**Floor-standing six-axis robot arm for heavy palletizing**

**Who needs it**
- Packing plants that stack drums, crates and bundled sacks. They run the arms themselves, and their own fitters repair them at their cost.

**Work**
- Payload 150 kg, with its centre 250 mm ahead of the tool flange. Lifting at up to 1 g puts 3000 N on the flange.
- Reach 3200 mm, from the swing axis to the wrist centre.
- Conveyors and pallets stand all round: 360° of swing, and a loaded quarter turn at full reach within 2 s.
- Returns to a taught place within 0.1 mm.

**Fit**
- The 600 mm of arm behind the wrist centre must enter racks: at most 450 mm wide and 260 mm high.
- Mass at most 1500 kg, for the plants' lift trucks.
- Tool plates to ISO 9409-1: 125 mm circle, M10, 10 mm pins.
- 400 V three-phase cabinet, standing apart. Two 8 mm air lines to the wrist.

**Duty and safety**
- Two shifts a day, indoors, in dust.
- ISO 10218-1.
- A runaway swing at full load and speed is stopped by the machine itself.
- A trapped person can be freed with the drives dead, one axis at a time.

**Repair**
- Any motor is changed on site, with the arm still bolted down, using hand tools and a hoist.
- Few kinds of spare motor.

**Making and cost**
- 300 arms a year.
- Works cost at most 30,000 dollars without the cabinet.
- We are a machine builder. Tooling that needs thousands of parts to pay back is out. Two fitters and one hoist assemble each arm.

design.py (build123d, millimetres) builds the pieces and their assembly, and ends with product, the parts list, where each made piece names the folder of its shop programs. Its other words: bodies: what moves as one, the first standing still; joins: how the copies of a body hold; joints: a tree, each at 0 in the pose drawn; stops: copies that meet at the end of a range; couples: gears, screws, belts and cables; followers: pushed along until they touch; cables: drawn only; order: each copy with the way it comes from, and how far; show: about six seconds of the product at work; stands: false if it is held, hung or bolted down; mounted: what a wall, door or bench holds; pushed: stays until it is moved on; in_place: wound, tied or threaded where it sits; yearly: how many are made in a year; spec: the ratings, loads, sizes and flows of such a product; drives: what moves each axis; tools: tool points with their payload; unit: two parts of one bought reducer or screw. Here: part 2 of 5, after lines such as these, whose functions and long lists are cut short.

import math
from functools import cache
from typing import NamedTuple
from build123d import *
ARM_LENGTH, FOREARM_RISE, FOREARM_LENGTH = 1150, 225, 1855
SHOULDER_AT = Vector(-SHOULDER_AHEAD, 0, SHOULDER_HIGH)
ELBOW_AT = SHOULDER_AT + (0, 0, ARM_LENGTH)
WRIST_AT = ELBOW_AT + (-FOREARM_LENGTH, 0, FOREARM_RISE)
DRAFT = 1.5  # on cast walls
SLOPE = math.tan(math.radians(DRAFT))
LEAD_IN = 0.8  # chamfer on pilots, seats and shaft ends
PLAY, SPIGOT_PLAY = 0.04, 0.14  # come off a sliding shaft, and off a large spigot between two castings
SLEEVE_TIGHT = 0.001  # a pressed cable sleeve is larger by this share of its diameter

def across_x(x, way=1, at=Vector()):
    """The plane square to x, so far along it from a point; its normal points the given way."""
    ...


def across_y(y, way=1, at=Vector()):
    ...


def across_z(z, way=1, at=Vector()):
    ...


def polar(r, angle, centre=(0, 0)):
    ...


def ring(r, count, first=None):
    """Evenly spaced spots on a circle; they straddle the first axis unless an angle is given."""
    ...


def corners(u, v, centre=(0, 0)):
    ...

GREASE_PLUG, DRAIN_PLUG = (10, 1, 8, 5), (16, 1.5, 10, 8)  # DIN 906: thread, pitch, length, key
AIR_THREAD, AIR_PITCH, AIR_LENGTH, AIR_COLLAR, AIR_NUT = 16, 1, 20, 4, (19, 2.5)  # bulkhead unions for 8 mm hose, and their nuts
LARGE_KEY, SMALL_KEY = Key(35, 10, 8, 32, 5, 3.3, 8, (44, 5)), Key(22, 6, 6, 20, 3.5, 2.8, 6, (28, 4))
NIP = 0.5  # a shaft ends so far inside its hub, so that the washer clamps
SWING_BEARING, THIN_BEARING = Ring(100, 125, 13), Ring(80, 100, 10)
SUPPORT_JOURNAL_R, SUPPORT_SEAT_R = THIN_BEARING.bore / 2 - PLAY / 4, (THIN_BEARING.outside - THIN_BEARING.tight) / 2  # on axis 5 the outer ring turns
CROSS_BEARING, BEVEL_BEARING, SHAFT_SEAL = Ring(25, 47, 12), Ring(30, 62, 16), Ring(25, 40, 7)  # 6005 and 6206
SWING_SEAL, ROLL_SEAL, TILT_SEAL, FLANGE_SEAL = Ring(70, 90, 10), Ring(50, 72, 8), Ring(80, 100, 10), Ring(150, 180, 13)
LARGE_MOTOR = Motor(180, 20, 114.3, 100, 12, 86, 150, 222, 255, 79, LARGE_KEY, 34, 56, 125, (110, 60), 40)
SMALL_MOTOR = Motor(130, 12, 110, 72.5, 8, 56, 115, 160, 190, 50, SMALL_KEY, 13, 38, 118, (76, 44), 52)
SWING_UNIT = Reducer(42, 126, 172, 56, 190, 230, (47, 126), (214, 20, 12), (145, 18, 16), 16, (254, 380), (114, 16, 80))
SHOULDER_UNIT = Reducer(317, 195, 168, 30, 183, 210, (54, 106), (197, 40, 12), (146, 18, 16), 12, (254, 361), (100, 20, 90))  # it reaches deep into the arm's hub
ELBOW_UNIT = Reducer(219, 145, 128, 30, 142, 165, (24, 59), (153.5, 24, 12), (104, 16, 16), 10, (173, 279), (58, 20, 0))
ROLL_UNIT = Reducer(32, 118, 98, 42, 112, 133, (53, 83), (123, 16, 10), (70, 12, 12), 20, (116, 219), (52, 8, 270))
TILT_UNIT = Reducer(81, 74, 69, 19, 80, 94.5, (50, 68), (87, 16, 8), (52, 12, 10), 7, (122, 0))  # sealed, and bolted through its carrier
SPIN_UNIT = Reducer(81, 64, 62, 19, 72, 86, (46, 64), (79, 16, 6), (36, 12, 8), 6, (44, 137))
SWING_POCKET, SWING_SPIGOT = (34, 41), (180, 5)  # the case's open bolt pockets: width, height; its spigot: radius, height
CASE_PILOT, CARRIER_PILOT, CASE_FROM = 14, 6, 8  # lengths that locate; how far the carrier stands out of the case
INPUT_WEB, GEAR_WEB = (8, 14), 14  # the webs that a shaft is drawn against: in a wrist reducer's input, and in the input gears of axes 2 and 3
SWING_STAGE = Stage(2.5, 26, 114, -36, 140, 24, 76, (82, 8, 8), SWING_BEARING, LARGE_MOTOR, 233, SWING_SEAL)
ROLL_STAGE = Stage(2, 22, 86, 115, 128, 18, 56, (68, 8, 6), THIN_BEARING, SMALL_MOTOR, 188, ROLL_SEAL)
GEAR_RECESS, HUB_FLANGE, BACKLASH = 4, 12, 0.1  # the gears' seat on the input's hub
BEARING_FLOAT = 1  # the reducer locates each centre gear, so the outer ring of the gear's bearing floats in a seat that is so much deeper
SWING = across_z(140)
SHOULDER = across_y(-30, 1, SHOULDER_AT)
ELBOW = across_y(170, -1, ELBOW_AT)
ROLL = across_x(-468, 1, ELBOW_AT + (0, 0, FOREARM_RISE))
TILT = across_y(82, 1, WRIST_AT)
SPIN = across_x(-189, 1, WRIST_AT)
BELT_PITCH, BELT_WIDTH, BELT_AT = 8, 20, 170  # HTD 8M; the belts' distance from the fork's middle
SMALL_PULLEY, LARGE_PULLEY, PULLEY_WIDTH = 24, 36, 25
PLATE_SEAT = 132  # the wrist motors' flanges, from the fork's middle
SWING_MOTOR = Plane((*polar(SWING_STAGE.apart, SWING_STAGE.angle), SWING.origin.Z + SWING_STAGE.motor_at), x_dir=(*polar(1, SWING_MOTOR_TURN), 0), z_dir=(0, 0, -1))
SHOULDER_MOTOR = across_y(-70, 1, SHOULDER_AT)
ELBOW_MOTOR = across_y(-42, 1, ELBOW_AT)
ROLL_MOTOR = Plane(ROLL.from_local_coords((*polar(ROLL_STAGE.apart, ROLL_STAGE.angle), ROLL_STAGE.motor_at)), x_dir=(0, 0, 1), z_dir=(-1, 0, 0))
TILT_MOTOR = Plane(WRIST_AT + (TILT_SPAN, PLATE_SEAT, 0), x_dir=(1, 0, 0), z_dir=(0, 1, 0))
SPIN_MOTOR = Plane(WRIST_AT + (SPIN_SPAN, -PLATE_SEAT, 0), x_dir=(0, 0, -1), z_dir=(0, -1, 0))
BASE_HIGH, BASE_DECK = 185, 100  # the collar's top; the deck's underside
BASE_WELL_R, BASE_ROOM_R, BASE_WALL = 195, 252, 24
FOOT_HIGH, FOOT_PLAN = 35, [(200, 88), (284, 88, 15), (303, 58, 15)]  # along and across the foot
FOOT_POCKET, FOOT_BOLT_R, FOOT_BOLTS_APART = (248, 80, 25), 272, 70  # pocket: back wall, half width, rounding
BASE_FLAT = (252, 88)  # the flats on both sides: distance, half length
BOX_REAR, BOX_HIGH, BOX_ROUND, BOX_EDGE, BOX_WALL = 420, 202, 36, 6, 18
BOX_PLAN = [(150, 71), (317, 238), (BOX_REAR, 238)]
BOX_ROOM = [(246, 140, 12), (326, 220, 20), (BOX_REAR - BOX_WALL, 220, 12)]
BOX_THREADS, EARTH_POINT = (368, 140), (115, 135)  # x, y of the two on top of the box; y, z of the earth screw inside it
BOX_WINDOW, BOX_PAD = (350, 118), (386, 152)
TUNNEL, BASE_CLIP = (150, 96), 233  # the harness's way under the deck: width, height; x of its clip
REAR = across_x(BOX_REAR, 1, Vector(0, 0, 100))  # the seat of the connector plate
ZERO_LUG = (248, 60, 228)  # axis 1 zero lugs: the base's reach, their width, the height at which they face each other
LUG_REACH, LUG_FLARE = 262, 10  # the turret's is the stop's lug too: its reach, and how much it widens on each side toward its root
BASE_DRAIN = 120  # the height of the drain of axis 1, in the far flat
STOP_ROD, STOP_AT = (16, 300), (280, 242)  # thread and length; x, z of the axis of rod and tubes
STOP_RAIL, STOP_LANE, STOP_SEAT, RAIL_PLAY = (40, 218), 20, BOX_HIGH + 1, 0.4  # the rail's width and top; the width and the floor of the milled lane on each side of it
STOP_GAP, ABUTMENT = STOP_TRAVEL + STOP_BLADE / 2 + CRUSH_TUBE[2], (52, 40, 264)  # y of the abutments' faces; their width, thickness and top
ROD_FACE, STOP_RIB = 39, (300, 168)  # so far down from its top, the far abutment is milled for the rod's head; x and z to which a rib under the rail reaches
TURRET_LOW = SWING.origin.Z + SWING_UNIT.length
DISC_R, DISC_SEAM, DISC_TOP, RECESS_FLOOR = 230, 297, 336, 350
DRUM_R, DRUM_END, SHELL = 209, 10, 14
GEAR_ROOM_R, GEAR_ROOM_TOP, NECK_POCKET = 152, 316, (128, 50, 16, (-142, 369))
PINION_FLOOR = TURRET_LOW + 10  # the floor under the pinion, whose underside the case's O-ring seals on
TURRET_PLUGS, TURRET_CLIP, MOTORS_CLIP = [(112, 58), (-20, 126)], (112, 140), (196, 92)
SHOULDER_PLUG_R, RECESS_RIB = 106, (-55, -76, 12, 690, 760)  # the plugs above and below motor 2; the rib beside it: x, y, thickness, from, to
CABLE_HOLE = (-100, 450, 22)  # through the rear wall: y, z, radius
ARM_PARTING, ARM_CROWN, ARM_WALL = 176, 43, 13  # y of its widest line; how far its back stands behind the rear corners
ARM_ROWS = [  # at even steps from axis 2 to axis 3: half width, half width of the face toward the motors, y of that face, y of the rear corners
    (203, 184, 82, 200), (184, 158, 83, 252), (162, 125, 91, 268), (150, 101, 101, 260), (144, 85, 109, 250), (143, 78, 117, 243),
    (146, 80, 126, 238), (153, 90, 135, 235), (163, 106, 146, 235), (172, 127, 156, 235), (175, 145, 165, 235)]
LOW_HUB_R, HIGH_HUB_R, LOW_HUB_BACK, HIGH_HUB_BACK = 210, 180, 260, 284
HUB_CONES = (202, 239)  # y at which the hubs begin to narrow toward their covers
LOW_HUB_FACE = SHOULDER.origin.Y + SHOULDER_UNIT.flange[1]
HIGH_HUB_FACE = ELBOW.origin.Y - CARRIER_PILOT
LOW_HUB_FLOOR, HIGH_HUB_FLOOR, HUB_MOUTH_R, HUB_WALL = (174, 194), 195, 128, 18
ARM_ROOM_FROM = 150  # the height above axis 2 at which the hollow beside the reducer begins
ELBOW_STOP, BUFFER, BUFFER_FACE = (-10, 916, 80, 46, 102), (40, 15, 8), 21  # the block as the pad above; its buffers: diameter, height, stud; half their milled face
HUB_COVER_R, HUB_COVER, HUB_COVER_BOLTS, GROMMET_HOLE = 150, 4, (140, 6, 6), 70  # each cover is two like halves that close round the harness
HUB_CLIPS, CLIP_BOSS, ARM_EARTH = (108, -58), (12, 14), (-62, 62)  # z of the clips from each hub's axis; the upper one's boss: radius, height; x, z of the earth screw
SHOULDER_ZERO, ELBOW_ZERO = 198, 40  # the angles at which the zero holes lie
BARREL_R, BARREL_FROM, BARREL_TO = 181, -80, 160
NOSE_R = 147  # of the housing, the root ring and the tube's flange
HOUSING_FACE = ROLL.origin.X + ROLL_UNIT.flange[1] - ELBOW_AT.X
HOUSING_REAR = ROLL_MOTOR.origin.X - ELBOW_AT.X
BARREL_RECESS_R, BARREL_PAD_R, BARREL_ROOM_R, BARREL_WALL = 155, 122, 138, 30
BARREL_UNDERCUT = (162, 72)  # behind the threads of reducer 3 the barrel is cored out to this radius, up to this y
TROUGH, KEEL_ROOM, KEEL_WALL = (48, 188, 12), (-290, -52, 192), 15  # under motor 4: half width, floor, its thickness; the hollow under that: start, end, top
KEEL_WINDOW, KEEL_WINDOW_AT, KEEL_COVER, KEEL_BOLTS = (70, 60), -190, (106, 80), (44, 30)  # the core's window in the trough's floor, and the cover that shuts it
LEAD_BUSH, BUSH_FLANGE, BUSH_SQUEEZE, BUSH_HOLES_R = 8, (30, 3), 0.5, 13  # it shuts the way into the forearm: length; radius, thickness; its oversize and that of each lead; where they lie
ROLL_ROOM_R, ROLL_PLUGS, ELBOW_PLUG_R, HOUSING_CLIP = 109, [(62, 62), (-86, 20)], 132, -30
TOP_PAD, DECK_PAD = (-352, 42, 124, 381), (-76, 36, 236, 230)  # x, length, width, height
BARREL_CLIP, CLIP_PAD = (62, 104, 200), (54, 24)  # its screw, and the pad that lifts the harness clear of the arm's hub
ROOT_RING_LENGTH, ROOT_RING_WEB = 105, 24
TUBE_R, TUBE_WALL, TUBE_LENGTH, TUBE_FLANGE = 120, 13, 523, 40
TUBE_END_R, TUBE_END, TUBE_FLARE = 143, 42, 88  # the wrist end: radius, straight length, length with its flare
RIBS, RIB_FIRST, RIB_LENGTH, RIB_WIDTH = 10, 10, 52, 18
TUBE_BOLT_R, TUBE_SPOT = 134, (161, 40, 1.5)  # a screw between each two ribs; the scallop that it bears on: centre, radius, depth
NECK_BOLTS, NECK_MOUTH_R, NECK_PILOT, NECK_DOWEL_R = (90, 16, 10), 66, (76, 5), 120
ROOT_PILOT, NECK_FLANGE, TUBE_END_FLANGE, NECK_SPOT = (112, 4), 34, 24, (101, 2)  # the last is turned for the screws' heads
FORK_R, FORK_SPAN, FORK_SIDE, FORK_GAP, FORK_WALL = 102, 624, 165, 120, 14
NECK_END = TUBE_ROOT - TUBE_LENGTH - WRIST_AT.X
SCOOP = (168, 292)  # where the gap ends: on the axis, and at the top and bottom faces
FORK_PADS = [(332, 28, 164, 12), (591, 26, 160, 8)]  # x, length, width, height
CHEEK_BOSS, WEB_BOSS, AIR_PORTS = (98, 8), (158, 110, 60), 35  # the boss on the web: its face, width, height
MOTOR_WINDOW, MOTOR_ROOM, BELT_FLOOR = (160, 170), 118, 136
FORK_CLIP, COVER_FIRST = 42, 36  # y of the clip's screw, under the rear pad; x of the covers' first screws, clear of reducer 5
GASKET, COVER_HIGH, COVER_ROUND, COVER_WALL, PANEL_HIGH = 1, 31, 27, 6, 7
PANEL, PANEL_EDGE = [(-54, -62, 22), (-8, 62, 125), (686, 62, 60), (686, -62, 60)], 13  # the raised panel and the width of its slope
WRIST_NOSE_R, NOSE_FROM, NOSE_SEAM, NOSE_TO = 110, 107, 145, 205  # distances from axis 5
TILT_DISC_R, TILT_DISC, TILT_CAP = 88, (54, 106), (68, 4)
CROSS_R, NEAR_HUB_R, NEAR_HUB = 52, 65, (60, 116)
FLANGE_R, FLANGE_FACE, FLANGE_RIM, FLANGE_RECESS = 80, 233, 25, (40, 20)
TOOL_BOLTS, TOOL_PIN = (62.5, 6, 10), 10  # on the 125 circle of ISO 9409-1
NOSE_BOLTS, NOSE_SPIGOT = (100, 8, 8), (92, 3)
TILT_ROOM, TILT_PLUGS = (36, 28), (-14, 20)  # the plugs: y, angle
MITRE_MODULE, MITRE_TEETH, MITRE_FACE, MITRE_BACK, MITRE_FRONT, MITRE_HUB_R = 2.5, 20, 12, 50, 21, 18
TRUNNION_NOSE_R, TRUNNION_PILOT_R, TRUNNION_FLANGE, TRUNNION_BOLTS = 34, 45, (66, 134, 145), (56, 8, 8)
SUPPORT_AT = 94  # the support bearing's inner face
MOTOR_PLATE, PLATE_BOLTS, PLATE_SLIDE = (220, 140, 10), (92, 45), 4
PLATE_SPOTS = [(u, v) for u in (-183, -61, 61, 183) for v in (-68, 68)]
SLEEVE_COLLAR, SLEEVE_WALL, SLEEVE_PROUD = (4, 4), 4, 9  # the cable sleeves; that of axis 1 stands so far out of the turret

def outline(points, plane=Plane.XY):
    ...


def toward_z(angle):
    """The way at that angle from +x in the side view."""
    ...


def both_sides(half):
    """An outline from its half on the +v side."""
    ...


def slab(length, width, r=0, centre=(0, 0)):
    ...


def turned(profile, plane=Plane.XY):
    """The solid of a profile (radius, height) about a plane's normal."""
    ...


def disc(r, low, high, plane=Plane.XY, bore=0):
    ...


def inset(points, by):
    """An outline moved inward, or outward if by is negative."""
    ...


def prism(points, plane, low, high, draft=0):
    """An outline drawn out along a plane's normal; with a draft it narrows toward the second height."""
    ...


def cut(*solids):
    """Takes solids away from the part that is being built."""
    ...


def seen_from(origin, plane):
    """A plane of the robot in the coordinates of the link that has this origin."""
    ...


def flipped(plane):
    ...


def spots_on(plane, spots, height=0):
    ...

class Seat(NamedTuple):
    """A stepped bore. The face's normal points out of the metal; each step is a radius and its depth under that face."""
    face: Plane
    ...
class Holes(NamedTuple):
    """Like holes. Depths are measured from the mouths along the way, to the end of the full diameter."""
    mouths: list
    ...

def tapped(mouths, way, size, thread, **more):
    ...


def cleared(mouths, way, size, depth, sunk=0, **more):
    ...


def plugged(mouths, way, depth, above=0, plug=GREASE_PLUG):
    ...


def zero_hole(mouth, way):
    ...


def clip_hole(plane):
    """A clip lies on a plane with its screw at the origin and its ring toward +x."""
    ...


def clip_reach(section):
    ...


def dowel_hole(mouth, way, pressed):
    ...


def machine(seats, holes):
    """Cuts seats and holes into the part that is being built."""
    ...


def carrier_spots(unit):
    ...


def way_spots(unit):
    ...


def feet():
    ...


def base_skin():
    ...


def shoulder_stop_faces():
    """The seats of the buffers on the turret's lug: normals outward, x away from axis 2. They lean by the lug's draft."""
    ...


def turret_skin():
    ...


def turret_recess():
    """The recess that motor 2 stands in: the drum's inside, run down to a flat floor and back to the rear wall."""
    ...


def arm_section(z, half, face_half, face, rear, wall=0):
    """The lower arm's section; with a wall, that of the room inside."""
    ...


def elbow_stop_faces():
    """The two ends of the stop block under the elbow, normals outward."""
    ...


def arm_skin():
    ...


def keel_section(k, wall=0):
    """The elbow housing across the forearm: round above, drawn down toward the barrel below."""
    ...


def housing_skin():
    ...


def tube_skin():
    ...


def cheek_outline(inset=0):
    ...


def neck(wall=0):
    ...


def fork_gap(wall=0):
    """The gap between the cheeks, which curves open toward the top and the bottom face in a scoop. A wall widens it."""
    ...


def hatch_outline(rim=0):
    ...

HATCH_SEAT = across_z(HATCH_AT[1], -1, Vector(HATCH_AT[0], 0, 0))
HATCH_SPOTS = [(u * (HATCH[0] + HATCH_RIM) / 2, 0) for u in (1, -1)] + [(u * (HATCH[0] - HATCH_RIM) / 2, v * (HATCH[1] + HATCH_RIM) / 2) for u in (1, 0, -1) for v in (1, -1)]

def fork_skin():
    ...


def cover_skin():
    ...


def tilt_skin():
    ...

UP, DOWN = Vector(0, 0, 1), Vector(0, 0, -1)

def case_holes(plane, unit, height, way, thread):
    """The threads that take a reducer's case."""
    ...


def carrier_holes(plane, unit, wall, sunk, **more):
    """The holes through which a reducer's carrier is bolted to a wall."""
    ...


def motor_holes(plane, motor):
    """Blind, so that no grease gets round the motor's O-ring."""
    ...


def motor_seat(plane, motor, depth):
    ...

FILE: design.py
def bearing_seat(plane, stage, through):
    """The floating seat of a centre gear's bearing, the relief behind it, the seat of the lip seal and the way for the cable sleeve."""
    r, width = stage.bearing.outside / 2, stage.bearing.width
    steps = [(stage.bearing.seat_r, width + BEARING_FLOAT), (r - 4, width + 3), (stage.seal.outside / 2, stage.seal_end - stage.bearing_at), (stage.seal.bore / 2 + 3, through + 2 - stage.bearing_at)]
    return Seat(flipped(plane.offset(stage.bearing_at)), steps, (0, 2))


def gear_room(plane, stage, r, low, high):
    """The room round a centre gear, with the boss for its bearing."""
    boss = stage.bearing.outside / 2 + 9
    return turned([(0, low), (r, low), (r, high, 5), (boss + 3, high, 3), (boss, stage.bearing_at), (0, stage.bearing_at)], plane)


def pinion_way(stage):
    return stage.module * (stage.pinion / 2 + 1) + 2.5


def pinion_room(motor, stage, depth):
    return turned([(0, -10), (pinion_way(stage), -10), (pinion_way(stage) + 1.5, depth), (0, depth)], motor)


def box_threads():
    return [Vector(BOX_THREADS[0], side * BOX_THREADS[1], BOX_HIGH) for side in (1, -1)]


@cache
def base_room():
    with BuildPart() as box:
        add(prism(both_sides(BOX_ROOM), Plane.XY, -10, BOX_HIGH - BOX_WALL - 2, DRAFT))
        fillet(box.edges().group_by(Axis.Z)[-1], 6)
        with Locations(*box_threads()):
            add(turned([(0, 0), (19, 0), (16, -BOX_WALL - 14, 4), (0, -BOX_WALL - 14)]), mode=Mode.SUBTRACT)
        cut(prism([(DISC_R, BOX_HIGH), (DISC_R, STOP_RIB[1]), (*STOP_RIB, 10), (STOP_RIB[0] + BOX_HIGH - STOP_RIB[1], BOX_HIGH)], Plane.XZ, -BOX_PLAN[-1][1], BOX_PLAN[-1][1]))
    with BuildPart() as room:
        add(turned([(0, -10), (BASE_ROOM_R, -10), (BASE_ROOM_R - 8, 55, 40), (BASE_ROOM_R - 34, BASE_DECK, 20), (0, BASE_DECK)]))
        add(prism(slab(*[2 * (FOOT_POCKET[0] - BASE_WALL + 3)] * 2, 20), feet()[0], -10, BASE_HIGH, DRAFT), mode=Mode.INTERSECT)
        add(prism(slab(600, 2 * (BASE_FLAT[0] - BASE_WALL + 3)), Plane.XY, -10, BASE_HIGH, DRAFT), mode=Mode.INTERSECT)
        add(prism(slab(160, TUNNEL[0], 0, (220, 0)), Plane.XY, -10, TUNNEL[1], DRAFT))
        add(box.part)
    return room.part


def stop_lanes():
    """On both sides of the rail, in plan. They run out into the abutments, so that the saddle's cheeks have room while a tube folds."""
    return [slab(STOP_LANE, 2 * STOP_GAP + STOP_LANE, STOP_LANE / 2, (STOP_AT[0] + side * (STOP_RAIL[0] + STOP_LANE) / 2, 0)) for side in (1, -1)]


def box_window(out=1):
    return prism(slab(*BOX_WINDOW, 12), REAR, -BOX_WALL - 12, out)


WELL_DEPTH, DECK_THICK = BASE_HIGH - SWING.origin.Z, SWING.origin.Z - BASE_DECK
EARTH_WALL = Plane((BOX_ROOM[0][0] + (EARTH_POINT[1] + 10) * SLOPE, *EARTH_POINT), x_dir=(0, -1, 0), z_dir=(1, 0, -SLOPE))
BASE_CLIP_PLANE = Plane((BASE_CLIP, clip_reach("base"), TUNNEL[1]), x_dir=(0, -1, 0), z_dir=DOWN)
ROD_HEAD = across_y(STOP_GAP + ABUTMENT[1], 1, Vector(STOP_AT[0], 0, STOP_AT[1]))
DRAIN_X, DRAIN_Y = way_spots(SWING_UNIT)[0]
DRAIN_MOUTH = BASE_FLAT[0] - 4 + (BASE_HIGH - BASE_DRAIN) * SLOPE
BASE_SEATS = {"well": Seat(across_z(BASE_HIGH), [(BASE_WELL_R, WELL_DEPTH - CARRIER_PILOT), (SWING_UNIT.carrier_r, WELL_DEPTH),
                                                 (SWING_SEAL.bore / 2 + SLEEVE_COLLAR[0] + 0.5, WELL_DEPTH + SLEEVE_COLLAR[1]), (SWING_SEAL.bore / 2, WELL_DEPTH + DECK_THICK + 1)], (1, 3))}
BASE_HOLES = {
    "floor bolts": cleared([p for foot in feet() for p in spots_on(foot, [(FOOT_BOLT_R, v * FOOT_BOLTS_APART / 2) for v in (1, -1)], FOOT_HIGH)], DOWN, 20, FOOT_HIGH + 1),
    "floor pins": Holes(spots_on(across_z(FOOT_HIGH), ring(FOOT_BOLT_R, 4)), DOWN, 10, FOOT_HIGH + 1, reamed=True),
    "carrier": carrier_holes(SWING, SWING_UNIT, DECK_THICK, 2),
    "plate": tapped(spots_on(REAR, PLATE_SPOTS), -REAR.z_dir, 6, 10),
    "clip": clip_hole(BASE_CLIP_PLANE),
    "drain": plugged([Vector(DRAIN_X, DRAIN_MOUTH, BASE_DRAIN)], (0, -1, 0), round(DRAIN_MOUTH - DRAIN_Y) + 6, 2, DRAIN_PLUG),
    "way to the drain": Holes([Vector(DRAIN_X, DRAIN_Y, SWING.origin.Z)], DOWN, 10, SWING.origin.Z - BASE_DRAIN),
    "rod's head": Holes([ROD_HEAD.origin], -ROD_HEAD.z_dir, STOP_ROD[0] + 0.5, ABUTMENT[1] + 1),
    "rod's thread": tapped([ROD_HEAD.offset(-2 * (STOP_GAP + ABUTMENT[1])).origin], ROD_HEAD.z_dir, STOP_ROD[0], ABUTMENT[1] + 4, above=4),
    "zero": zero_hole((-ZERO_LUG[0] + 2, 0, ZERO_LUG[2] - 24), (1, 0, 0)),
    "transport brackets": tapped(box_threads(), DOWN, 12, 18, sink=(24, 2)),
    "earth": tapped([EARTH_WALL.origin], -EARTH_WALL.z_dir, 6, 12),
}


def make_base():
    width, _, top = ABUTMENT
    with BuildPart() as base:
        add(base_skin())
        cut(base_room(), box_window(), *(prism(lane, Plane.XY, STOP_SEAT, top + 1) for lane in stop_lanes()),
            prism(slab(2 * width, 2 * STOP_GAP, 0, (STOP_AT[0], 0)), Plane.XY, STOP_RAIL[1], top + 1),
            prism(slab(2 * width, 12, 0, (STOP_AT[0], ROD_HEAD.origin.Y + 6)), Plane.XY, top - ROD_FACE, top + 1))
        machine(BASE_SEATS, BASE_HOLES)
    return base.part


@cache
def turret_rooms():
    """The gear room under the disc, the recess for reducer 2, the cable hole, and the pocket under the drum."""
    y, z, r = CABLE_HOLE
    gears = gear_room(SWING, SWING_STAGE, GEAR_ROOM_R, SWING_UNIT.length - 30, GEAR_ROOM_TOP - SWING.origin.Z).fuse(pinion_room(SWING_MOTOR, SWING_STAGE, SWING_MOTOR.origin.Z - PINION_FLOOR))
    return gears, turned([(0, -6), (116, -6), (120, 1), (0, 1)], SHOULDER), disc(r, -75, 20, across_x(0, 1, Vector(0, y, z))), prism(slab(*NECK_POCKET), Plane.XZ, -DRUM_END - 2, 36, DRAFT)


DRUM_DEPTH, RECESS_WALL = DRUM_END - SHOULDER.origin.Y, SHOULDER.origin.Y - SHOULDER_MOTOR.origin.Y
TURRET_CLIP_PLANE = Plane((TURRET_CLIP[0] - clip_reach("base"), TURRET_CLIP[1], DISC_TOP))
MOTORS_CLIP_PLANE = Plane((MOTORS_CLIP[0] - clip_reach("motors"), MOTORS_CLIP[1], DISC_TOP))
TURRET_SEATS = {
    "spigot": Seat(across_z(TURRET_LOW, -1), [(SWING_SPIGOT[0], SWING_SPIGOT[1] + 1)], (0,)),
    "bearing": bearing_seat(SWING, SWING_STAGE, DISC_TOP - SWING.origin.Z),
    "motor 1": motor_seat(SWING_MOTOR, LARGE_MOTOR, 8),
    "carrier": Seat(SHOULDER.offset(DRUM_DEPTH), [(SHOULDER_UNIT.body_r + 4, DRUM_DEPTH - CARRIER_PILOT), (SHOULDER_UNIT.carrier_r, DRUM_DEPTH)], (1,)),
    "motor 2": motor_seat(SHOULDER_MOTOR, LARGE_MOTOR, RECESS_WALL),
}
TURRET_HOLES = {
    "case": case_holes(SWING, SWING_UNIT, SWING_UNIT.length, 1, 25),
    "motor 1": motor_holes(SWING_MOTOR, LARGE_MOTOR),
    "carrier": carrier_holes(SHOULDER, SHOULDER_UNIT, RECESS_WALL - 4, 8),
    "motor 2": motor_holes(SHOULDER_MOTOR, LARGE_MOTOR),
    "plugs": plugged(spots_on(across_z(DISC_TOP), TURRET_PLUGS), DOWN, DISC_TOP - GEAR_ROOM_TOP + 1),
    "plugs 2": plugged(spots_on(SHOULDER_MOTOR, ring(SHOULDER_PLUG_R, 2, 90)), SHOULDER_MOTOR.z_dir, RECESS_WALL - 4),
    "clip": clip_hole(TURRET_CLIP_PLANE),
    "motors' clip": clip_hole(MOTORS_CLIP_PLANE),
    **{name: tapped([face.origin], -face.z_dir, BUFFER[2], 14) for name, face in zip(("front buffer", "rear buffer"), shoulder_stop_faces())},
    "zero 1": zero_hole((-LUG_REACH, 0, TURRET_LOW + 18), (1, 0, 0)),
    "zero 2": zero_hole(SHOULDER_AT + toward_z(SHOULDER_ZERO) * DRUM_R + (0, -6, 0), -toward_z(SHOULDER_ZERO)),
}


def make_turret():
    with BuildPart() as turret:
        add(turret_skin())
        cut(turret_recess(), *turret_rooms())
        machine(TURRET_SEATS, TURRET_HOLES)
    return turret.part


LOW_HUB, HIGH_HUB = across_y(0), across_y(0, 1, Vector(0, 0, ARM_LENGTH))
HUB_CLIP_PLANES = [across_y(y, 1, hub.origin + (-clip_reach("arm"), 0, z)) for hub, y, z in zip((LOW_HUB, HIGH_HUB), (LOW_HUB_FLOOR[1], HIGH_HUB_FLOOR + CLIP_BOSS[1]), HUB_CLIPS)]


@cache
def arm_room():
    """The hollow from hub to hub, which opens at the back of both."""
    step = ARM_LENGTH / (len(ARM_ROWS) - 1)
    floor, rim, pot, recess = LOW_HUB_FLOOR[1], LOW_HUB_BACK - HUB_WALL, SHOULDER_UNIT.body_r + ARM_WALL, HUB_COVER_R + 4 + ARM_WALL
    with BuildPart() as room:
        loft([arm_section(k * step, *row, ARM_WALL) for k, row in enumerate(ARM_ROWS)])
        add(prism(slab(600, 800), Plane.XY, ARM_ROOM_FROM, ARM_LENGTH - HIGH_HUB_R / 2), mode=Mode.INTERSECT)
        cut(turned([(0, 60), (LOW_HUB_R + 4, 60), (LOW_HUB_R + 4, LOW_HUB_FACE + 36), (pot, LOW_HUB_FACE + 54), (pot - 2, floor, 16), (0, floor)], LOW_HUB),  # the pot round reducer 2
            turned([(0, rim), (recess, rim, 12), (recess + 14, 340), (0, 340)], LOW_HUB),  # the wall round the cover's seat
            turned([(0, 100), (BARREL_R + 3 + ARM_WALL, 100), (BARREL_R + 3 + ARM_WALL, HIGH_HUB_FACE + ARM_WALL, 10), (HIGH_HUB_R - 30, HIGH_HUB_FLOOR), (0, HIGH_HUB_FLOOR)], HIGH_HUB))
        add(turned([(0, floor), (LOW_HUB_R - 14, floor, 6), (HUB_COVER_R, rim, 10), (HUB_MOUTH_R, rim), (HUB_MOUTH_R, 350), (0, 350)], LOW_HUB))
        rim = HIGH_HUB_BACK - HUB_WALL
        add(turned([(0, HIGH_HUB_FLOOR), (HIGH_HUB_R - 16, HIGH_HUB_FLOOR, 10), (HIGH_HUB_R - 16, HUB_CONES[1] - 4, 10), (HUB_COVER_R, rim, 10), (HUB_MOUTH_R, rim), (HUB_MOUTH_R, 350), (0, 350)], HIGH_HUB))
        cut(turned([(0, 0), (CLIP_BOSS[0], 0), (CLIP_BOSS[0] + 3, -CLIP_BOSS[1] - 2), (0, -CLIP_BOSS[1] - 2)], HUB_CLIP_PLANES[1]))
    return room.part


def arm_reliefs():
    """The rooms behind both reducers."""
    r, floor = SHOULDER_UNIT.body_r - 3, LOW_HUB_FLOOR[0]
    return turned([(0, 60), (r + 1.4, 60), (r - 0.8, floor, 5), (0, floor)], LOW_HUB), turned([(0, 150), (81, 150), (78, ELBOW.origin.Y + 5, 3), (0, ELBOW.origin.Y + 5)], HIGH_HUB)


def hub_cover_planes():
    return LOW_HUB.offset(LOW_HUB_BACK), HIGH_HUB.offset(HIGH_HUB_BACK)


ARM_SEATS = {
    "case": Seat(flipped(LOW_HUB.offset(LOW_HUB_FACE)), [(SHOULDER_UNIT.body_r, CASE_PILOT + 2)], (0,)),
    "carrier": Seat(flipped(HIGH_HUB.offset(HIGH_HUB_FACE - 20)), [(BARREL_R + 3, 20), (ELBOW_UNIT.carrier_r, 20 + CARRIER_PILOT)], (1,)),
}
ARM_HOLES = {
    "case": case_holes(seen_from(SHOULDER_AT, SHOULDER), SHOULDER_UNIT, SHOULDER_UNIT.flange[1], 1, 22),
    "carrier": carrier_holes(seen_from(SHOULDER_AT, ELBOW), ELBOW_UNIT, HIGH_HUB_FLOOR - ELBOW.origin.Y, 2),
    "covers": tapped([p for plane in hub_cover_planes() for p in spots_on(plane, ring(*HUB_COVER_BOLTS[:2]))], (0, -1, 0), HUB_COVER_BOLTS[2], 11),
    "low plugs": plugged(spots_on(LOW_HUB, ring(100, 2, 0), LOW_HUB_FLOOR[1]), (0, -1, 0), LOW_HUB_FLOOR[1] - LOW_HUB_FLOOR[0] + 1),
    "high plugs": plugged(spots_on(HIGH_HUB, ring(58, 2, 0), HIGH_HUB_FLOOR), (0, -1, 0), HIGH_HUB_FLOOR - ELBOW.origin.Y - 4),
    **{name: tapped([face.origin], -face.z_dir, BUFFER[2], 14) for name, face in zip(("front buffer", "rear buffer"), elbow_stop_faces())},
    **{name: clip_hole(plane) for name, plane in zip(("low clip", "high clip"), HUB_CLIP_PLANES)},
    "earth": tapped([Vector(ARM_EARTH[0], LOW_HUB_FLOOR[1], ARM_EARTH[1])], (0, -1, 0), 6, 12, sink=(40, 1)),
    "zero 2": zero_hole(toward_z(SHOULDER_ZERO) * (LOW_HUB_R - 1) + (0, LOW_HUB_FACE + 16, 0), -toward_z(SHOULDER_ZERO)),
    "zero 3": zero_hole(toward_z(ELBOW_ZERO) * HIGH_HUB_R + (0, HIGH_HUB_FACE + 22, ARM_LENGTH), -toward_z(ELBOW_ZERO)),
}


def make_lower_arm():
    with BuildPart() as arm:
        add(arm_skin())
        cut(arm_room(), *arm_reliefs(), *(prism(slab(2 * BUFFER_FACE, 60, 0, (-4, 0)), face, 0, 8) for face in elbow_stop_faces()))
        machine(ARM_SEATS, ARM_HOLES)
    return arm.part


HOUSING_ELBOW, HOUSING_ROLL = seen_from(ELBOW_AT, ELBOW), seen_from(ELBOW_AT, ROLL)
HOUSING_MOTOR_3, HOUSING_MOTOR_4 = seen_from(ELBOW_AT, ELBOW_MOTOR), seen_from(ELBOW_AT, ROLL_MOTOR)
BARREL_SEAT = ELBOW.origin.Y - ELBOW_UNIT.flange[1]
KEEL_SEAT = across_z(TROUGH[1], 1, Vector(KEEL_WINDOW_AT, 0, 0))


def barrel_recess():
    """The shallow recess round motor 3; it cuts the hood out of the housing's flank."""
    face = ELBOW_MOTOR.origin.Y
    return turned([(0, face), (BARREL_PAD_R, face), (BARREL_PAD_R + 1, face + 4), (BARREL_RECESS_R - 1, face + 4, 4), (BARREL_RECESS_R + 3, -170), (0, -170)], across_y(0))


@cache
def housing_rooms():
    """The room behind reducer 3, the gear room of axis 4, and the cable trough with the hollow under it."""
    floor = ELBOW_MOTOR.origin.Y + BARREL_WALL
    wide, end = BARREL_UNDERCUT
    barrel = turned([(0, floor), (wide, floor, 10), (wide - 2, end - 12, 10), (BARREL_ROOM_R + 1, end, 6), (BARREL_ROOM_R + 1.5, BARREL_SEAT + 4), (0, BARREL_SEAT + 4)], across_y(0))
    gears = gear_room(HOUSING_ROLL, ROLL_STAGE, ROLL_ROOM_R, ROLL_UNIT.flange[1] - 40, ROLL_STAGE.bearing_at + 6).fuse(pinion_room(HOUSING_MOTOR_4, ROLL_STAGE, 66))
    (half, low, thick), (start, end, top) = TROUGH, KEEL_ROOM
    trough = prism(slab(2 * half, 120, 6, (0, low + 60)), across_x(0), HOUSING_REAR, 120) & prism(slab(600, 200), Plane.XY, 0, 250)
    with BuildPart() as hollow:
        loft([keel_section(k, KEEL_WALL) for k in range(1, 7)])
        add(prism([(start, 0), (end, 0), (end, top), (start, top, 14)], Plane.XZ, -NOSE_R, NOSE_R), mode=Mode.INTERSECT)
        cut(disc(BARREL_R - 5, -NOSE_R, NOSE_R, across_y(0)), prism(slab(2 * (half + thick), 80, 10, (0, low - thick + 40)), across_x(0), start - 1, end + 1))
        add(prism(slab(*KEEL_WINDOW, 10), KEEL_SEAT, -2 * thick, 5))
    return barrel, gears, trough.fuse(hollow.part)


def on_barrel(angle, y):
    """The plane that touches the barrel there, with x round it toward the top."""
    lean = 0.8 * SLOPE
    return Plane(toward_z(angle) * (BARREL_R - y * lean) + (0, y, 0), x_dir=toward_z(angle + 90), z_dir=toward_z(angle) + (0, lean, 0))


TROUGH_CLIP_PLANE = Plane((HOUSING_CLIP, clip_reach("elbow"), TROUGH[1]), x_dir=(0, -1, 0), z_dir=UP)
BARREL_CLIP_PLANE = Plane(BARREL_CLIP, x_dir=(-1, 0, 0), z_dir=UP)
HOUSING_SEATS = {
    "case 3": Seat(across_y(BARREL_TO), [(ELBOW_UNIT.flange_r + 2, BARREL_TO - BARREL_SEAT), (ELBOW_UNIT.body_r, BARREL_TO - BARREL_SEAT + CASE_PILOT + 2)], (1,)),
    "motor 3": motor_seat(HOUSING_MOTOR_3, LARGE_MOTOR, BARREL_WALL + 1),
    "case 4": Seat(flipped(HOUSING_ROLL.offset(ROLL_UNIT.flange[1])), [(ROLL_UNIT.body_r, CASE_PILOT + 3)], (0,)),
    "bearing": bearing_seat(HOUSING_ROLL, ROLL_STAGE, ROLL_STAGE.motor_at),
    "motor 4": motor_seat(HOUSING_MOTOR_4, SMALL_MOTOR, 6),
}
HOUSING_HOLES = {
    "case 3": case_holes(HOUSING_ELBOW, ELBOW_UNIT, ELBOW_UNIT.flange[1], 1, 23),
    "motor 3": motor_holes(HOUSING_MOTOR_3, LARGE_MOTOR),
    "plugs 3": plugged(spots_on(HOUSING_MOTOR_3, ring(ELBOW_PLUG_R, 2, 90), 4), (0, 1, 0), BARREL_WALL - 3),
    "case 4": case_holes(HOUSING_ROLL, ROLL_UNIT, ROLL_UNIT.flange[1], 1, 18),
    "motor 4": motor_holes(HOUSING_MOTOR_4, SMALL_MOTOR),
    "plugs 4": plugged(spots_on(HOUSING_ROLL, ROLL_PLUGS, ROLL_STAGE.motor_at - 7), (-1, 0, 0), 30, 3),
    "top pad": tapped([Vector(TOP_PAD[0], y, TOP_PAD[3]) for y in (45, -45)], DOWN, 8, 14),
    "deck pads": tapped([Vector(DECK_PAD[0], y, DECK_PAD[3]) for y in (98, 64, -64, -98)], DOWN, 8, 14),
    "trough clip": clip_hole(TROUGH_CLIP_PLANE),
    "barrel clip": clip_hole(BARREL_CLIP_PLANE),
    "keel cover": tapped(spots_on(KEEL_SEAT, corners(*KEEL_BOLTS)), DOWN, 5, TROUGH[2] + 2),
    "zero 3": zero_hole(on_barrel(ELBOW_ZERO, BARREL_TO - 11).origin, -toward_z(ELBOW_ZERO)),
    "zero 4": zero_hole((HOUSING_FACE + 22, -NOSE_R, FOREARM_RISE), (0, 1, 0)),
}


def make_elbow_housing():
    with BuildPart() as housing:
        add(housing_skin())
        cut(barrel_recess(), *housing_rooms())
        machine(HOUSING_SEATS, HOUSING_HOLES)
    return housing.part


def broken(profile, *which, by=LEAD_IN):
    """A profile with the corners of those numbers chamfered."""
    points = []
    for k, corner in enumerate(profile):
        at = Vector(corner[:2])
        ends = [at + (Vector(other[:2]) - at).normalized() * by for other in (profile[k - 1], profile[(k + 1) % len(profile)])] if k in which else []
        points += [(end.X, end.Y) for end in ends] or [corner]
    return points


def root_ring_profile():
    """In the coordinates of reducer 4: from the sleeve's bore over the front and the outside to the carrier's seat."""
    bore, (pilot, high), front, rear = ROLL_SEAL.bore / 2, ROOT_PILOT, -ROOT_RING_WEB, ROOT_RING_LENGTH - ROOT_RING_WEB
    collar, skirt, body, carrier = bore + SLEEVE_COLLAR[0] + 0.5, ROLL_UNIT.flange_r + 3, ROLL_UNIT.body_r + 4, ROLL_UNIT.carrier_r
    return broken([(bore, front - high), (pilot - SPIGOT_PLAY / 2, front - high), (pilot - SPIGOT_PLAY / 2, front), (NOSE_R, front), (NOSE_R, rear), (skirt + 1, rear), (skirt, 34, 8), (body + 0.5, 22, 8),
                   (body, CARRIER_PILOT, 3), (carrier, CARRIER_PILOT), (carrier, 0), (collar, 0), (collar, -SLEEVE_COLLAR[1]), (bore, -SLEEVE_COLLAR[1])], 1, 3, 4, 9, 13)


FIRST_BAY = RIB_FIRST + 180 / RIBS

ROOT_RING_HOLES = {
    "carrier": carrier_holes(Plane.XY, ROLL_UNIT, ROOT_RING_WEB + ROOT_PILOT[1], 0),
    "tube": tapped(spots_on(Plane.XY, ring(TUBE_BOLT_R, RIBS, -FIRST_BAY), -ROOT_RING_WEB), UP, 12, 25),
    "dowel": dowel_hole(Vector(*polar(TUBE_BOLT_R, -RIB_FIRST), -ROOT_RING_WEB), UP, True),
    "drain": plugged([Vector(0, -NOSE_R, -ROOT_RING_WEB / 2)], (0, 1, 0), NOSE_R - ROLL_UNIT.ways[0] + 4, 1),
    "way to the drain": Holes([Vector(way_spots(ROLL_UNIT)[0])], DOWN, 6, ROOT_RING_WEB / 2),
    "zero": zero_hole((-NOSE_R, 0, ROOT_RING_LENGTH - ROOT_RING_WEB - 14), (1, 0, 0)),
}


def make_root_ring():
    with BuildPart() as part:
        add(turned(root_ring_profile()))
        machine({}, ROOT_RING_HOLES)
    return part.part


def tube_bore():
    """The tube's inside, from the root to the wrist end."""
    r, inner = TUBE_R - TUBE_WALL, TUBE_LENGTH - TUBE_END_FLANGE
    return [(r, -1), (r, TUBE_LENGTH - TUBE_FLARE + 2, 30), (TUBE_END_R - 18, TUBE_LENGTH - TUBE_END, 12), (TUBE_END_R - 18, inner, 6), (NECK_MOUTH_R, inner), (NECK_MOUTH_R, TUBE_LENGTH + 9)]


TUBE_SEATS = {"root": Seat(across_z(0, -1), [(ROOT_PILOT[0], ROOT_PILOT[1] + 1)], (0,)), "screws": Seat(across_z(TUBE_LENGTH - TUBE_END_FLANGE, -1), [NECK_SPOT])}
TUBE_HOLES = {
    "root": cleared(spots_on(Plane.XY, ring(TUBE_BOLT_R, RIBS, FIRST_BAY)), UP, 12, TUBE_FLANGE),
    "neck": cleared(spots_on(Plane.XY, ring(*NECK_BOLTS[:2]), TUBE_LENGTH - TUBE_END_FLANGE + NECK_SPOT[1]), UP, NECK_BOLTS[2], TUBE_END_FLANGE),
    "root dowel": dowel_hole(Vector(polar(TUBE_BOLT_R, RIB_FIRST)), UP, False),
    "neck dowel": dowel_hole(Vector(NECK_DOWEL_R, 0, TUBE_LENGTH), DOWN, True),
}


def make_forearm_tube():
    r, high = NECK_PILOT[0] - SPIGOT_PLAY / 2, TUBE_LENGTH + NECK_PILOT[1]
    with BuildPart() as tube:
        add(tube_skin())
        add(turned(broken([(0, TUBE_LENGTH), (r, TUBE_LENGTH), (r, high), (0, high)], 2)))
        cut(turned([(0, -1), *tube_bore(), (0, TUBE_LENGTH + 9)]))
        with PolarLocations(TUBE_SPOT[0], RIBS, FIRST_BAY):
            add(disc(TUBE_SPOT[1], TUBE_FLANGE - TUBE_SPOT[2], TUBE_FLANGE + 4), mode=Mode.SUBTRACT)
        machine(TUBE_SEATS, TUBE_HOLES)
    return tube.part


FORK_TILT, FORK_MOTORS = seen_from(WRIST_AT, TILT), [seen_from(WRIST_AT, plane) for plane in (TILT_MOTOR, SPIN_MOTOR)]
COVER_SPOTS = [(x, z * (FORK_R - FORK_WALL / 2)) for x in range(COVER_FIRST, FORK_SPAN + 1, (FORK_SPAN - COVER_FIRST) // 4) for z in (1, -1)] + [(FORK_SPAN + FORK_R - FORK_WALL / 2, 0)]


def plate_frame(motor):
    """A wrist motor's plane, with x along the fork."""
    return Plane(motor.origin, x_dir=(1, 0, 0), z_dir=motor.z_dir)


def plate_pocket():
    return slab(MOTOR_PLATE[0] + 2 * PLATE_SLIDE + 2, MOTOR_PLATE[1] + 4, 8)


@cache
def fork_room():
    """The room for both motors with its hatch, the pocket round the air unions, the belt rooms in the cheeks, and the way through the neck."""
    r, flange = FORK_R - FORK_WALL, NECK_END - NECK_FLANGE
    with BuildPart() as room:
        add(prism([(SCOOP[0] - 28, 0, 10), *both_sides([(SCOOP[1] - 45, r), (FORK_SPAN + r, r, r)])], Plane.XZ, -MOTOR_ROOM, MOTOR_ROOM))
        cut(fork_gap(FORK_WALL), prism(slab(*WEB_BOSS[1:], 12), across_x(WEB_BOSS[0]), 0, 44))
        add(neck(FORK_WALL + 1) & prism(slab(300, 300), across_x(0), FORK_SPAN, flange))
        add(disc(NECK_MOUTH_R, flange - 5, NECK_END + 60, across_x(0)))
        add(prism(slab(WEB_BOSS[1] - 14, WEB_BOSS[2] - 14, 10), across_x(WEB_BOSS[0]), AIR_LENGTH, 50))
        add(prism(hatch_outline(), HATCH_SEAT, -2 * FORK_WALL, 20))
        for motor in FORK_MOTORS:
            add(prism(cheek_outline(FORK_WALL), across_y(0, motor.z_dir.Y), BELT_FLOOR, FORK_SIDE + 50))
            add(prism(slab(*MOTOR_WINDOW, 10), plate_frame(motor), MOTOR_ROOM - PLATE_SEAT - 12, BELT_FLOOR - PLATE_SEAT + 1))
    return room.part


CHEEK_DEPTH = FORK_SIDE - TILT.origin.Y - TILT_UNIT.flange[0]
FORK_CLIP_PLANE = Plane((FORK_PADS[1][0], FORK_CLIP, FORK_R - FORK_WALL), x_dir=(0, -1, 0), z_dir=DOWN)
FORK_SEATS = {
    "case": Seat(across_y(FORK_SIDE), [(TILT_UNIT.flange_r + 0.5, CHEEK_DEPTH), (TILT_UNIT.body_r, FORK_SIDE - FORK_GAP + CHEEK_BOSS[1] + 1)], (1,)),
    "trunnion": Seat(across_y(-BELT_FLOOR, -1), [(TRUNNION_FLANGE[0] + 2, BELT_FLOOR - TRUNNION_FLANGE[1]), (TRUNNION_PILOT_R, BELT_FLOOR - FORK_GAP + 1)], (1,)),
    "neck": Seat(across_x(NECK_END), [(NECK_PILOT[0], NECK_PILOT[1] + 1)], (0,)),
}
FORK_HOLES = {
    "case": case_holes(FORK_TILT, TILT_UNIT, TILT_UNIT.flange[0], -1, 23)._replace(depth=25),
    "trunnion": tapped(spots_on(across_y(0, -1), ring(*TRUNNION_BOLTS[:2]), TRUNNION_FLANGE[1]), (0, 1, 0), TRUNNION_BOLTS[2], 17),
    **{name + " plate": tapped(spots_on(plate_frame(motor), corners(*PLATE_BOLTS)), -motor.z_dir, 8, 18) for name, motor in zip(("far", "near"), FORK_MOTORS)},
    **{name + " cover": tapped(spots_on(across_y(0, way), COVER_SPOTS, FORK_SIDE), (0, -way, 0), 5, 13) for name, way in (("far", 1), ("near", -1))},
    "neck": tapped(spots_on(across_x(NECK_END), ring(*NECK_BOLTS[:2])), (-1, 0, 0), NECK_BOLTS[2], 24),
    "dowel": dowel_hole(Vector(NECK_END, NECK_DOWEL_R, 0), (-1, 0, 0), False),
    "air": Holes([Vector(WEB_BOSS[0], y, 0) for y in (AIR_PORTS, -AIR_PORTS)], Vector(1, 0, 0), AIR_THREAD - AIR_PITCH, AIR_LENGTH + AIR_COLLAR + 2, AIR_THREAD, AIR_LENGTH + AIR_COLLAR, AIR_PITCH),
    "hatch": tapped(spots_on(HATCH_SEAT, HATCH_SPOTS), UP, 5, 12),
    "clip": clip_hole(FORK_CLIP_PLANE),
    "zero": zero_hole((-FORK_R, -FORK_GAP - 8, 0), (1, 0, 0)),
    **{f"pad {k}": tapped([Vector(x, y, FORK_R + height) for y in (62, 22, -22, -62)], DOWN, 6, 10) for k, (x, _, _, height) in enumerate(FORK_PADS, 1)},
}


def make_wrist_fork():
    with BuildPart() as fork:
        add(fork_skin())
        cut(fork_room(), *(prism(plate_pocket(), plate_frame(motor), 0, BELT_FLOOR - PLATE_SEAT + 1) for motor in FORK_MOTORS))
        machine(FORK_SEATS, FORK_HOLES)
    return fork.part


def cover_room():
    """Under the panel the cover stands clear of the pulleys."""
    floor = COVER_HIGH - COVER_WALL
    with BuildPart() as room:
        add(prism(cheek_outline(FORK_WALL), Plane.XY, -6, floor, DRAFT))
        fillet(room.edges().group_by(Axis.Z)[-1], COVER_ROUND - FORK_WALL)
        loft([outline(inset(PANEL, -COVER_WALL), Plane.XY.offset(floor - 3)), outline(inset(PANEL, COVER_WALL), Plane.XY.offset(floor + PANEL_HIGH))], ruled=True)
    return room.part


COVER_SEAT, COVER_NOTCH = 9, 10  # where the screws bear; the width of the notch round each head
COVER_HOLES = {"screws": cleared(spots_on(Plane.XY, COVER_SPOTS, COVER_SEAT), DOWN, 5, COVER_SEAT + 1)}


def cover_notches():
    """A plane at each screw, with x toward the cover's edge."""
    return [Plane(mouth, x_dir=mouth - (min(max(mouth.X, 0), FORK_SPAN), 0, COVER_SEAT), z_dir=UP) for mouth in COVER_HOLES["screws"].mouths]


def make_side_cover():
    with BuildPart() as cover:
        add(cover_skin())
        cut(cover_room(), *(prism(slab(3 * COVER_NOTCH, COVER_NOTCH, COVER_NOTCH / 2, (COVER_NOTCH, 0)), plane, 0, COVER_HIGH) for plane in cover_notches()))
        machine({}, COVER_HOLES)
    return cover.part


BODY_SPIN, NOSE_END = seen_from(WRIST_AT, SPIN), NOSE_SEAM + NOSE_SPIGOT[1]
SPIN_BACK = -BODY_SPIN.origin.X - SPIN_UNIT.length  # from axis 5 to the back of reducer 6


def tilt_room():
    """The room in which the mitre gears meet."""
    cross, along = TILT_ROOM
    return turned([(0, 6), (cross, 6, 12), (cross, -NEAR_HUB[1] - 40), (0, -NEAR_HUB[1] - 40)], across_y(0)).fuse(
        turned([(0, 4), (along, 4, 8), (along, MITRE_BACK + 26), (along + 8, MITRE_BACK + 34), (along + 8, NOSE_END + 40), (0, NOSE_END + 40)], across_x(0, -1)))


DISC_DEPTH = TILT_DISC[1] - TILT.origin.Y
PLUG_WAYS = {name: Vector(1, 0, 0).rotate(Axis.Y, side * TILT_PLUGS[1]) for name, side in (("upper plug", -1), ("lower plug", 1))}
TILT_SEATS = {
    "carrier": Seat(across_y(TILT_DISC[1]), [(TILT_UNIT.body_r - 3, DISC_DEPTH - CARRIER_PILOT), (TILT_UNIT.carrier_r, DISC_DEPTH)], (1,)),
    "support": Seat(across_y(-NEAR_HUB[1], -1), [(SUPPORT_SEAT_R, NEAR_HUB[1] - SUPPORT_AT), (THIN_BEARING.outside / 2 - 4, NEAR_HUB[1] - SUPPORT_AT + 4)], (0,)),
    "case": Seat(across_x(-NOSE_END, -1), [(SPIN_UNIT.flange_r, NOSE_END - SPIN_BACK), (BEVEL_BEARING.seat_r, NOSE_END - MITRE_BACK + 4)], (0, 1)),
}
TILT_HOLES = {
    "carrier": tapped(spots_on(FORK_TILT, carrier_spots(TILT_UNIT)), (0, -1, 0), TILT_UNIT.carrier_bolts[2], 16)._replace(depth=19),
    "case": case_holes(BODY_SPIN, SPIN_UNIT, SPIN_UNIT.length, 1, 14),
    "nose ring": tapped(spots_on(across_x(0, -1), ring(*NOSE_BOLTS[:2]), NOSE_SEAM), (1, 0, 0), NOSE_BOLTS[2], 15),
    **{name: plugged([way * (CROSS_R - 7) + (0, TILT_PLUGS[0], 0)], -way, 14, 5) for name, way in PLUG_WAYS.items()},
    "zero 5": zero_hole((12 - NOSE_SEAM, -WRIST_NOSE_R, 0), (0, 1, 0)),
    "zero 6": zero_hole((12 - NOSE_SEAM, 0, WRIST_NOSE_R), DOWN),
}


def make_tilt_body():
    with BuildPart() as body:
        add(tilt_skin())
        cut(tilt_room())
        machine(TILT_SEATS, TILT_HOLES)
    return body.part


# ================================================================ turned and cut pieces
def gear_outline(module, teeth):
    """Involute teeth of 20 degrees, one of them on +x."""
    pitch = module * teeth / 2
    base, root, tip = pitch * math.cos(math.radians(20)), pitch - 1.25 * module, pitch + module

    def half(r):
        roll = [math.acos(base / max(at, base)) for at in (pitch, r)]
        return math.degrees((math.pi * module / 2 - BACKLASH) / (2 * pitch) + math.tan(roll[0]) - roll[0] - math.tan(roll[1]) + roll[1])

    start, step, edges = max(root, base), 360 / teeth, []
    flank = (start, (start + tip) / 2, tip)
    for k in range(teeth):
        for side in (1, -1):
            edges.append(Edge.make_three_point_arc(*(polar(r, k * step + side * half(r)) for r in flank)))
            if start > root:
                edges.append(Edge.make_line(*(polar(r, k * step + side * half(r)) for r in (root, start))))
        edges.append(Edge.make_three_point_arc(*(polar(tip, k * step + side * half(tip)) for side in (-1, 0, 1))))
        edges.append(Edge.make_three_point_arc(*(polar(root, k * step + angle) for angle in (half(root), step / 2, step - half(root)))))
    return Face(Wire(edges))


def hub_keyway(key, low, high):
    return prism(slab(key.shaft / 2 + key.hub, key.width, 0, ((key.shaft / 2 + key.hub) / 2, 0)), Plane.XY, low, high)


def key_plane(key, at):
    """The floor of a keyway on a shaft's +x side, with x along the shaft."""
    return Plane((key.shaft / 2 - key.sunk, 0, at), x_dir=(0, 0, 1), z_dir=(1, 0, 0))


def shaft_keyway(key, at):
    return prism(slab(key.length, key.width, key.width / 2), key_plane(key, at), 0, key.height)


def end_thread(key, at, way):
    return tapped([Vector(0, 0, at)], (0, 0, -way), key.screw, 2 * key.screw + 4)


def pinion_heights(stage):
    """From the motor's face: the hub's end, the teeth's two ends and the seat of the washer."""
    return stage.motor.shoulder, stage.motor_at - stage.low - stage.width - 1, stage.motor_at - stage.low + 1, stage.motor.shaft + NIP


def pinion_profile(stage):
    hub, low, high, seat = pinion_heights(stage)
    key, tip = stage.motor.key, stage.module * (stage.pinion / 2 + 1)
    neck, sunk = math.floor(tip - 2.25 * stage.module - 1), key.washer[0] / 2 + 0.5
    return broken([(key.shaft / 2, hub), (neck, hub), (neck, low), (tip, low), (tip, high), (sunk, high), (sunk, seat), (key.shaft / 2, seat)], 0, 1, 3, 4)


def teeth_gaps(module, teeth, low, high):
    """What the hob takes out of a blank."""
    with BuildSketch(Plane.XY.offset(low)) as gaps:
        Circle(module * (teeth / 2 + 2))
        add(gear_outline(module, teeth), mode=Mode.SUBTRACT)
    return Solid.extrude(gaps.sketch.face(), (0, 0, high - low))


def pinion(stage):
    hub, low, high, seat = pinion_heights(stage)
    with BuildPart() as part:
        add(turned(pinion_profile(stage)))
        cut(teeth_gaps(stage.module, stage.pinion, low, high), hub_keyway(stage.motor.key, hub, seat))
    return part.part


def make_swing_pinion():
    return pinion(SWING_STAGE)


def make_roll_pinion():
    return pinion(ROLL_STAGE)


def gear_profile(stage):
    """In the coordinates of its reducer."""
    bore, hub, seat, tip = stage.bore / 2, stage.hub_r, stage.bearing.shaft_r, stage.module * (stage.gear / 2 + 1)
    low, high = stage.low, stage.low + stage.width
    return broken([(bore, low + GEAR_RECESS), (hub, low + GEAR_RECESS), (hub, low), (tip, low), (tip, high), (seat + 3, high), (seat + 3, stage.bearing_at),
                   (seat, stage.bearing_at), (seat, stage.bearing_end), (bore, stage.bearing_end)], 2, 3, 4, 8)


def gear_holes(stage):
    return cleared(spots_on(Plane.XY, ring(*stage.bolts[:2]), stage.low + stage.width), DOWN, stage.bolts[2], stage.width - GEAR_RECESS + 1)


def centre_gear(stage):
    with BuildPart() as part:
        add(turned(gear_profile(stage)))
        cut(teeth_gaps(stage.module, stage.gear, stage.low, stage.low + stage.width))
        machine({}, {"hub": gear_holes(stage)})
    return part.part


def make_swing_gear():
    return centre_gear(SWING_STAGE)


def make_roll_gear():
    return centre_gear(ROLL_STAGE)


def sleeve_profile(seal, low, high):
    """In the coordinates of its reducer, whose carrier traps the collar."""
    r, (wide, thick) = seal.bore / 2, SLEEVE_COLLAR
    seat = r * (1 + SLEEVE_TIGHT)
    return broken([(r - SLEEVE_WALL, low), (seat, low), (seat, -thick), (r + wide, -thick), (r + wide, 0), (r, 0), (r, high), (r - SLEEVE_WALL, high)], 0, 1, 6, 7)


SWING_SLEEVE = sleeve_profile(SWING_SEAL, -DECK_THICK, DISC_TOP - SWING.origin.Z + SLEEVE_PROUD)
ROLL_SLEEVE = sleeve_profile(ROLL_SEAL, -ROOT_RING_WEB - ROOT_PILOT[1], ROLL_STAGE.motor_at - LEAD_BUSH - 3)  # it ends just short of the lead bush


def revolved(profile, holes=None):
    """A piece off the lathe, with its holes."""
    with BuildPart() as part:
        with BuildSketch(Plane.XZ):
            add(outline(profile))
        revolve(axis=Axis.Z)
        machine({}, holes or {})
    return part.part


def make_swing_sleeve():
    return revolved(SWING_SLEEVE)


def make_roll_sleeve():
    return revolved(ROLL_SLEEVE)


NOSE = across_x(0, -1, WRIST_AT)  # nose ring and flange are measured forward from axis 5
CARRIER_6 = -BODY_SPIN.origin.X
NOSE_RING = broken([(NOSE_SPIGOT[0], NOSE_SEAM), (WRIST_NOSE_R, NOSE_SEAM), (WRIST_NOSE_R, NOSE_TO, 3), (FLANGE_SEAL.outside / 2, NOSE_TO), (FLANGE_SEAL.outside / 2, NOSE_TO - FLANGE_SEAL.width),
                    (FLANGE_SEAL.bore / 2 + 3, NOSE_TO - FLANGE_SEAL.width), (FLANGE_SEAL.bore / 2 + 3, NOSE_SEAM + 14), (SPIN_UNIT.flange_r, NOSE_SEAM + 8), (SPIN_UNIT.flange_r, NOSE_END + 1),
                    (NOSE_SPIGOT[0], NOSE_END + 1)], 0, 1, 3)
NOSE_RING_HOLES = {"screws": cleared(spots_on(Plane.XY, ring(*NOSE_BOLTS[:2]), NOSE_TO), DOWN, NOSE_BOLTS[2], NOSE_TO - NOSE_SEAM + 1, 12)}


def make_nose_ring():
    return revolved(NOSE_RING, NOSE_RING_HOLES)


FLANGE_FLOOR = FLANGE_FACE - FLANGE_RECESS[1]
TOOL_FLANGE = broken([(0, CARRIER_6), (SPIN_UNIT.carrier_r, CARRIER_6), (SPIN_UNIT.carrier_r, CARRIER_6 - CARRIER_PILOT), (FLANGE_SEAL.bore / 2, CARRIER_6 - CARRIER_PILOT),
                      (FLANGE_SEAL.bore / 2, FLANGE_FACE - FLANGE_RIM), (FLANGE_R, FLANGE_FACE - FLANGE_RIM), (FLANGE_R, FLANGE_FACE), (FLANGE_RECESS[0], FLANGE_FACE),
                      (FLANGE_RECESS[0], FLANGE_FLOOR), (0, FLANGE_FLOOR)], 2, 3, 5, 6, 7)
FLANGE_HOLES = {
    "carrier": cleared(spots_on(Plane.XY, carrier_spots(SPIN_UNIT), FLANGE_FLOOR), DOWN, SPIN_UNIT.carrier_bolts[2], FLANGE_FLOOR - CARRIER_6 + 1, 9, above=FLANGE_RECESS[1] + 1),  # the heads are let into the recess's edge
    "tool": tapped(spots_on(Plane.XY, ring(*TOOL_BOLTS[:2], 0), FLANGE_FACE), DOWN, TOOL_BOLTS[2], 18),
    "pins": Holes(spots_on(Plane.XY, ring(TOOL_BOLTS[0], 2, 30), FLANGE_FACE), DOWN, TOOL_PIN, 14, reamed=True),
    "plug": plugged([Vector(0, 0, FLANGE_FLOOR)], DOWN, FLANGE_FLOOR - CARRIER_6 + 1),
    "zero": zero_hole((0, -FLANGE_R, FLANGE_FACE - FLANGE_RIM / 2), (0, 1, 0)),
}


def make_tool_flange():
    return revolved(TOOL_FLANGE, FLANGE_HOLES)


def trunnion_profile():
    """Measured from the fork's middle, toward the near cheek."""
    (flange, seat, end), bore, journal, pilot = TRUNNION_FLANGE, CROSS_BEARING.seat_r, SUPPORT_JOURNAL_R, TRUNNION_PILOT_R - PLAY / 2
    inner, outer, seal = MITRE_BACK + CROSS_BEARING.width, end - CROSS_BEARING.width, SHAFT_SEAL.outside / 2
    return broken([(bore, MITRE_BACK), (TRUNNION_NOSE_R, MITRE_BACK), (TRUNNION_NOSE_R, SUPPORT_AT - 1), (journal, SUPPORT_AT - 1), (journal, FORK_GAP - 2), (pilot, FORK_GAP - 2), (pilot, seat),
                   (flange, seat), (flange, end), (bore, end), (bore, outer), (seal, outer), (seal, outer - SHAFT_SEAL.width - 3), (seal - 3, outer - SHAFT_SEAL.width - 3), (seal - 3, inner + 4),
                   (seal, inner + 4), (seal, inner), (bore, inner)], 0, 1, 3, 5, 8, 9, 11)


TRUNNION_HOLES = {"screws": cleared(spots_on(Plane.XY, ring(*TRUNNION_BOLTS[:2]), TRUNNION_FLANGE[2]), DOWN, TRUNNION_BOLTS[2], TRUNNION_FLANGE[2] - TRUNNION_FLANGE[1] + 1)}


def make_trunnion():
    return revolved(trunnion_profile(), TRUNNION_HOLES)


class Shaft(NamedTuple):
    """A wrist shaft, keyed and tapped at both ends: its start, each step's diameter and end, and the middles of its keys."""
    start: float
    steps: list
    keys: tuple

    @property
    def end(self):
        return self.steps[-1][1]

    def profile(self):
        points, low = [(0, self.start)], self.start
        for d, high in self.steps:
            points += [(d / 2, low), (d / 2, high)]
            low = high
        return broken(points + [(0, low)], 1, len(points) - 1)

    def threads(self):
        return {"start": end_thread(SMALL_KEY, self.start, -1), "end": end_thread(SMALL_KEY, self.end, 1)}


HUB_SEAT, PULLEY_END = SMALL_KEY.shaft - PLAY / 2, BELT_AT + PULLEY_WIDTH / 2
PULLEY_SHAFT = Shaft(INPUT_WEB[1], [(HUB_SEAT, TILT_UNIT.length), (28, PULLEY_END - PULLEY_WIDTH - TILT.origin.Y), (HUB_SEAT, PULLEY_END - NIP - TILT.origin.Y)], (44, BELT_AT - TILT.origin.Y))
CROSS_SHAFT = Shaft(MITRE_FRONT + NIP, [(HUB_SEAT, MITRE_BACK), (2 * CROSS_BEARING.shaft_r, TRUNNION_FLANGE[2]), (HUB_SEAT, PULLEY_END - NIP)], (37, BELT_AT - 4))
BEVEL_BEARING_AT = CARRIER_6 - MITRE_BACK - BEVEL_BEARING.width
